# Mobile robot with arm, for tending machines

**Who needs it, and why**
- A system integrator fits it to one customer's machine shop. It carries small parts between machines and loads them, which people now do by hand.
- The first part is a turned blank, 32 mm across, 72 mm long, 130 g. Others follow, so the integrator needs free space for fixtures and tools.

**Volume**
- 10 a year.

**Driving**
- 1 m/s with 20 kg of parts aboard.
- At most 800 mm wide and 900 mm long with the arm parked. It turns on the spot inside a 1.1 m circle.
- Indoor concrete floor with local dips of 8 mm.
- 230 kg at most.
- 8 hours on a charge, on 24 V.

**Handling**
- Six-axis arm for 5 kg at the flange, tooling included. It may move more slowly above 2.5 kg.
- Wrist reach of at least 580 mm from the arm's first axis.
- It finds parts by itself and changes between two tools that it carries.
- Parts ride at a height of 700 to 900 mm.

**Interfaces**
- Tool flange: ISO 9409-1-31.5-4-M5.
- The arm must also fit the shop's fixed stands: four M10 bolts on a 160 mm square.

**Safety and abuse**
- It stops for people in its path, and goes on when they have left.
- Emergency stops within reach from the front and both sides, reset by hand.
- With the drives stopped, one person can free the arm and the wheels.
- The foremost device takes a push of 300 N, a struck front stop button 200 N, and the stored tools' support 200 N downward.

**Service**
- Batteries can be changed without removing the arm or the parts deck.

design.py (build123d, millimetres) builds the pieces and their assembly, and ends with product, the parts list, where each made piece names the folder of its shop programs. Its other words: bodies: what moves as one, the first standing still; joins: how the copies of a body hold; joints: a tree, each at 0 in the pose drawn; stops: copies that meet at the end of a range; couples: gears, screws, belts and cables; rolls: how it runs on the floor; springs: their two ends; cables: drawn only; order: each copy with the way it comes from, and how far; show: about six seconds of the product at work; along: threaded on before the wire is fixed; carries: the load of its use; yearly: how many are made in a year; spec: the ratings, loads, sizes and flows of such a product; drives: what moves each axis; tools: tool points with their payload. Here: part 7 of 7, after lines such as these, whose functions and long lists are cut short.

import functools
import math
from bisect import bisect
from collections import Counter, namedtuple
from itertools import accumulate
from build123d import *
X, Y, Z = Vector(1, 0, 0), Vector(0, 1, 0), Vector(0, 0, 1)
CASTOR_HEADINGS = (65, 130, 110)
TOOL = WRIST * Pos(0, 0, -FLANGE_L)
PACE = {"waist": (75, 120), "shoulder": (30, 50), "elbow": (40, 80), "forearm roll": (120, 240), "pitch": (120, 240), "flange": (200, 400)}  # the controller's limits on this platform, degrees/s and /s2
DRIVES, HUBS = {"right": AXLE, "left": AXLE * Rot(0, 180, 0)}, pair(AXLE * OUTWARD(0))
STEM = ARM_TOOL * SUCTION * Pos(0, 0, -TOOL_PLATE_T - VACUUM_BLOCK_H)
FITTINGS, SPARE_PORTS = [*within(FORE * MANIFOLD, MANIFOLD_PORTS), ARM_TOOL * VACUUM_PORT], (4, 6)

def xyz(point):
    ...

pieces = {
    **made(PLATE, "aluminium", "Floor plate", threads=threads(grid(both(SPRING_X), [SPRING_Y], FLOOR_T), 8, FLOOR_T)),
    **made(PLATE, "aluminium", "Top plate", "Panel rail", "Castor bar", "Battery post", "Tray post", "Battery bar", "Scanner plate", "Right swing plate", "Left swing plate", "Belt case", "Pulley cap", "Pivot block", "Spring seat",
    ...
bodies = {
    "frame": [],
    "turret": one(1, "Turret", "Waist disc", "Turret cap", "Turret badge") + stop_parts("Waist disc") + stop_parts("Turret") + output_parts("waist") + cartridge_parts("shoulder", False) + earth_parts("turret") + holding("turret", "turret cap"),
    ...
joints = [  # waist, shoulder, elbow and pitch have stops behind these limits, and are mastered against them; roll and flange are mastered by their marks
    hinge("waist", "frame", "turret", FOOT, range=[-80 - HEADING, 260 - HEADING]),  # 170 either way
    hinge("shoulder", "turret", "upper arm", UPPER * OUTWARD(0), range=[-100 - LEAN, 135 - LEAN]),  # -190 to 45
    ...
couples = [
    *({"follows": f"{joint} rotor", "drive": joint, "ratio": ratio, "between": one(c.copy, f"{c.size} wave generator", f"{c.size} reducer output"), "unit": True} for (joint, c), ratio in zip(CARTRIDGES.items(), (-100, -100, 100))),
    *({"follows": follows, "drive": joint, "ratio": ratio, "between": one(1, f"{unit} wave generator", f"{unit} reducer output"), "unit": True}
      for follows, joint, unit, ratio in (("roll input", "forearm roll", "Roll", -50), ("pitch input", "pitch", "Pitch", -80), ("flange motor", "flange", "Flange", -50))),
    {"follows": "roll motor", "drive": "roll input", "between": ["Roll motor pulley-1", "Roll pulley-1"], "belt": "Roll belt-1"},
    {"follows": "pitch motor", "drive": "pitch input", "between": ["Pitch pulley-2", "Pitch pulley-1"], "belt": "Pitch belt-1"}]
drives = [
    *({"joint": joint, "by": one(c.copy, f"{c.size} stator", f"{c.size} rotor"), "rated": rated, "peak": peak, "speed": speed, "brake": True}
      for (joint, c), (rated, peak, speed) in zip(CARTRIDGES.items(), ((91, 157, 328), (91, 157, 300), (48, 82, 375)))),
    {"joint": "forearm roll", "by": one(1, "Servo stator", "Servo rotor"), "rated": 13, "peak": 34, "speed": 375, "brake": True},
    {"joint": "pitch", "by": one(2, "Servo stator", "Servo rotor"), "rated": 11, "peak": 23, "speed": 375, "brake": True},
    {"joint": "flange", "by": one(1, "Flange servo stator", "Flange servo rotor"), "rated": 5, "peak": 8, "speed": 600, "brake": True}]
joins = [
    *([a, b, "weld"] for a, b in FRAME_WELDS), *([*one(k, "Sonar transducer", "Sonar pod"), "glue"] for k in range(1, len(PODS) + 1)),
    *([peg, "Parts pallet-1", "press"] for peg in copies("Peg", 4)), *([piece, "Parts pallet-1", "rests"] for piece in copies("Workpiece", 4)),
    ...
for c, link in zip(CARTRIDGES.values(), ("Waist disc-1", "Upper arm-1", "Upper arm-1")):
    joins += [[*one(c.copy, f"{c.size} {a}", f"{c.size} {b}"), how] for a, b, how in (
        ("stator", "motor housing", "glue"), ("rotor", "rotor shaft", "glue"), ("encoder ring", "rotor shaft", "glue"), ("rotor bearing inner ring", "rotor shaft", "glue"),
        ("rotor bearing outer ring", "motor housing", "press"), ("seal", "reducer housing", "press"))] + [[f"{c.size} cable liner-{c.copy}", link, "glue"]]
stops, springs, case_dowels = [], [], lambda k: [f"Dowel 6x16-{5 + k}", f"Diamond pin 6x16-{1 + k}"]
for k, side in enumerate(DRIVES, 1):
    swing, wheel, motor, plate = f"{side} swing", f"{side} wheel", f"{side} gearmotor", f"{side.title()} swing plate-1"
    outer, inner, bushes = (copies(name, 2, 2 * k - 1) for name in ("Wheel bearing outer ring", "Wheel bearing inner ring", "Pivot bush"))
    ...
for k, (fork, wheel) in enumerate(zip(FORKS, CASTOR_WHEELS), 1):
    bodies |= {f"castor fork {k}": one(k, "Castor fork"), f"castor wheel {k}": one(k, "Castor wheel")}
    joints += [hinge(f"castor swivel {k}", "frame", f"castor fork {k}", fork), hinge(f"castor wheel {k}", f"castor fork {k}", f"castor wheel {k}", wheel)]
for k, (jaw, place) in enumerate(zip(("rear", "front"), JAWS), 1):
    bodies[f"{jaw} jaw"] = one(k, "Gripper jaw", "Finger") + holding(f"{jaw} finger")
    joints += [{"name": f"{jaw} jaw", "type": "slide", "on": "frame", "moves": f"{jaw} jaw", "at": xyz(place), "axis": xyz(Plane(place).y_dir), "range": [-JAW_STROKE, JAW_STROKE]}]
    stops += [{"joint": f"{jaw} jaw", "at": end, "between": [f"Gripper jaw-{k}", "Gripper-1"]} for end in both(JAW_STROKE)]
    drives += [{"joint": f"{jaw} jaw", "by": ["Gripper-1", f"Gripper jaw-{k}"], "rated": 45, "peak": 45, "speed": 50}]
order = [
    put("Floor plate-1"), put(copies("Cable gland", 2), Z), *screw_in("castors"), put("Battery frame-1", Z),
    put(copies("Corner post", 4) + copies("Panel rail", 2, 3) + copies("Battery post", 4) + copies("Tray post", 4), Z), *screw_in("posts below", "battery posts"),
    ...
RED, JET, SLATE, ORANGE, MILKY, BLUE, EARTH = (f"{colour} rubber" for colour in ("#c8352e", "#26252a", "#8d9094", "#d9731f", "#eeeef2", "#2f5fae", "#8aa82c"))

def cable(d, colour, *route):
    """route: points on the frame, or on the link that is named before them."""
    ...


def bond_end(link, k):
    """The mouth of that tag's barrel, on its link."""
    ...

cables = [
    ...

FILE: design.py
    # earth bond past each reducer: plug plate, turret, upper arm, elbow housing, forearm
    cable(2.5, EARTH, "foot", bond_end("foot", 1), (-124, 35, 54), (-109, 38, 49), (-70, 23, 30), (-29, 12, 25), (-6, 8, 51), (-4, 8, 125), "turret", (-5, 8, 195), (-20, -3, 231), (-55, -32, 258),
          (-87, -57, 281), (-100, -67, 304), (-105, -57, 311), bond_end("turret", 1)),
    cable(2.5, EARTH, "turret", bond_end("turret", 0), (-103, -56, 321), (-94, -67, 327), (-66, -67, 336), (0, -66, 336), "upper arm", (73, 8, 4), (89, 12, 19), (85, 21, 26), (79, 30, 21),
          bond_end("upper arm", 0)),
    cable(2.5, EARTH, "upper arm", bond_end("upper arm", 1), (80, 40, 20), (96, 29, 60), (105, 19, 93), (111, 8, 182), (100, 9, 242), (74, 6, 269), "elbow housing", (9, 6, 0), (-50, 6, -1), (-68, 6, 11),
          (-67, 0, 30), (-49, -9, 42), (-41, -11, 58), (-39, -3, 79), (-40, 23, 96), (-37, 57, 99), (-33, 87, 99), (-21, 100, 108), (0, 100, 116), (33, 84, 120), (46, 73, 109), bond_end("elbow housing", 0)),
    cable(2.5, EARTH, "elbow housing", bond_end("elbow housing", 1), (41, 85, 99), (33, 96, 98), (18, 105, 88), (2, 98, 84), (-4, 78, 89), (-5, 38, 90), (0, -19, 85), "forearm", (1, 179, -5), (-18, 164, -10),
          (-27, 148, -18), (-48, 128, -25), (-50, 114, -30), (-46, 98, -32), bond_end("forearm", 0)),
    # terminal row to fans, lamp and valves
    cable(3, RED, (85, -249, 605), (99, -241, 611), (150, -244, 609), (172, -224, 600), (198, -185, 590), (239, -141, 546), (246, -135, 540)),
    cable(3, RED, (45, -249, 605), (35, -243, 603), (23, -237, 599), (-34, -210, 566), (-134, -175, 557), (-174, -150, 537), (-236, -137, 539), (-246, -135, 540)),
    cable(4, SLATE, (45, -270, 620), (39, -272, 630), (27, -274, 648), (-18, -288, 696), (-28, -296, 708)),
    cable(4, RED, (-141, -276, 640), (-145, -290, 653), (-145, -303, 678), (-131, -297, 712), (-106, -269, 721), (-63, -270, 676), (-3, -270, 645), (42, -264, 629), (55, -262, 620)),
    cable(4, RED, (-128, -276, 640), (-132, -290, 653), (-134, -303, 678), (-124, -297, 713), (-98, -269, 721), (-4, -262, 646), (50, -262, 637), (67, -262, 620)),
    cable(4, RED, (-115, -276, 640), (-118, -292, 652), (-121, -309, 674), (-124, -297, 703), (-102, -269, 726), (-1, -241, 646), (65, -248, 646), (79, -262, 620)),
    # air: compressor to tank
    cable(8, BLUE, (-10, -25, 500), (-15, -38, 515), (-30, -61, 558), (-61, -83, 567), (-90, -98, 533)),
    # air: tank to regulator
    cable(10, RED, (165, -98, 467), (186, -110, 480), (202, -130, 499), (212, -162, 524), (221, -218, 539), (216, -253, 563), (184, -289, 593), (139, -307, 597), (95, -308, 607), (66, -310, 639),
          (64, -316, 689), (65, -291, 725), (47, -251, 723), (12, -236, 685), (-8, -255, 631), (-30, -266, 606)),
    # air: regulator to shut-off valve
    cable(6, BLUE, (-70, -265, 606), (-80, -265, 606), (-96, -265, 606), (-106, -265, 606))]


def reach(waist, shoulder, elbow):
    """A pose in which the tool points straight down."""
    return {"waist": waist, "shoulder": shoulder, "elbow": elbow, "pitch": -shoulder - elbow}


def paced(*poses):
    """Moves from pose to pose, each as long as its slowest axis takes within PACE."""
    now, moves = dict.fromkeys(PACE, 0), []
    for pose in poses:
        turns = [(abs(angle - now[axis]), *PACE[axis]) for axis, angle in pose.items()]
        seconds = max(turn / speed + speed / rate if turn > speed ** 2 / rate else 2 * math.sqrt(turn / rate) for turn, speed, rate in turns)
        moves.append({"move": pose, "seconds": math.ceil(10 * seconds) / 10})
        now |= pose
    return moves


product = {
    "name": "Mobile manipulator", "yearly": 10,
    "pieces": pieces, "bodies": bodies, "joins": joins, "joints": joints, "stops": stops, "couples": couples, "springs": springs, "drives": drives, "cables": cables, "order": order,
    "rolls": {"along": xyz(-Y), "wheels": [[f"{side} wheel", f"Tyre-{k}"] for k, side in enumerate(DRIVES, 1)]},
    "tools": [{"on": "Tool flange-1", "at": xyz(TOOL), "payload_kg": 5}],  # the arm's greatest load, tooling included; it is rated for 2.5. Cup and gripper carry the workpieces, of 130 g
    "carries": [{"on": ["Deck-1"], "newtons": 200}],
    "show": [
        {"move": {"roll": 450, **{f"castor swivel {k}": 270 - a for k, a in enumerate(CASTOR_HEADINGS, 1)}, **{f"castor wheel {k}": 500 for k in (1, 2, 3)}}, "seconds": 1.8},
        *paced(reach(17.7, -1.5, 33.6), reach(17.7, 6.3, 37.4), reach(17.7, -1.5, 33.6), reach(100, 35, -15) | {"forearm roll": 60, "pitch": -60, "flange": 90}, reach(175, 45, -20) | {"forearm roll": 0, "flange": -60})],
    "spec": {"grams": 230000, "volts": 24, "run_hours": 8, "mates": [["Tool flange-1", "PCD 31.5"], ["Foot-1", "holes 160"]],
             "loads": [{"on": "Laser scanner-1", "newtons": 300, "way": xyz(Y)}, {"on": "Stop mushroom-1", "newtons": 200, "way": xyz(Y)}, {"on": "Tool rack-1", "newtons": 200, "way": xyz(-Z)}],
             "flows": [{"of": "air", "bar": 0.8, "in": xyz(STEM * Pos(0, 0, -87)), "out": xyz(FITTINGS[-1] * Pos(0, 0, 12)), "bore": 1.8}]}}
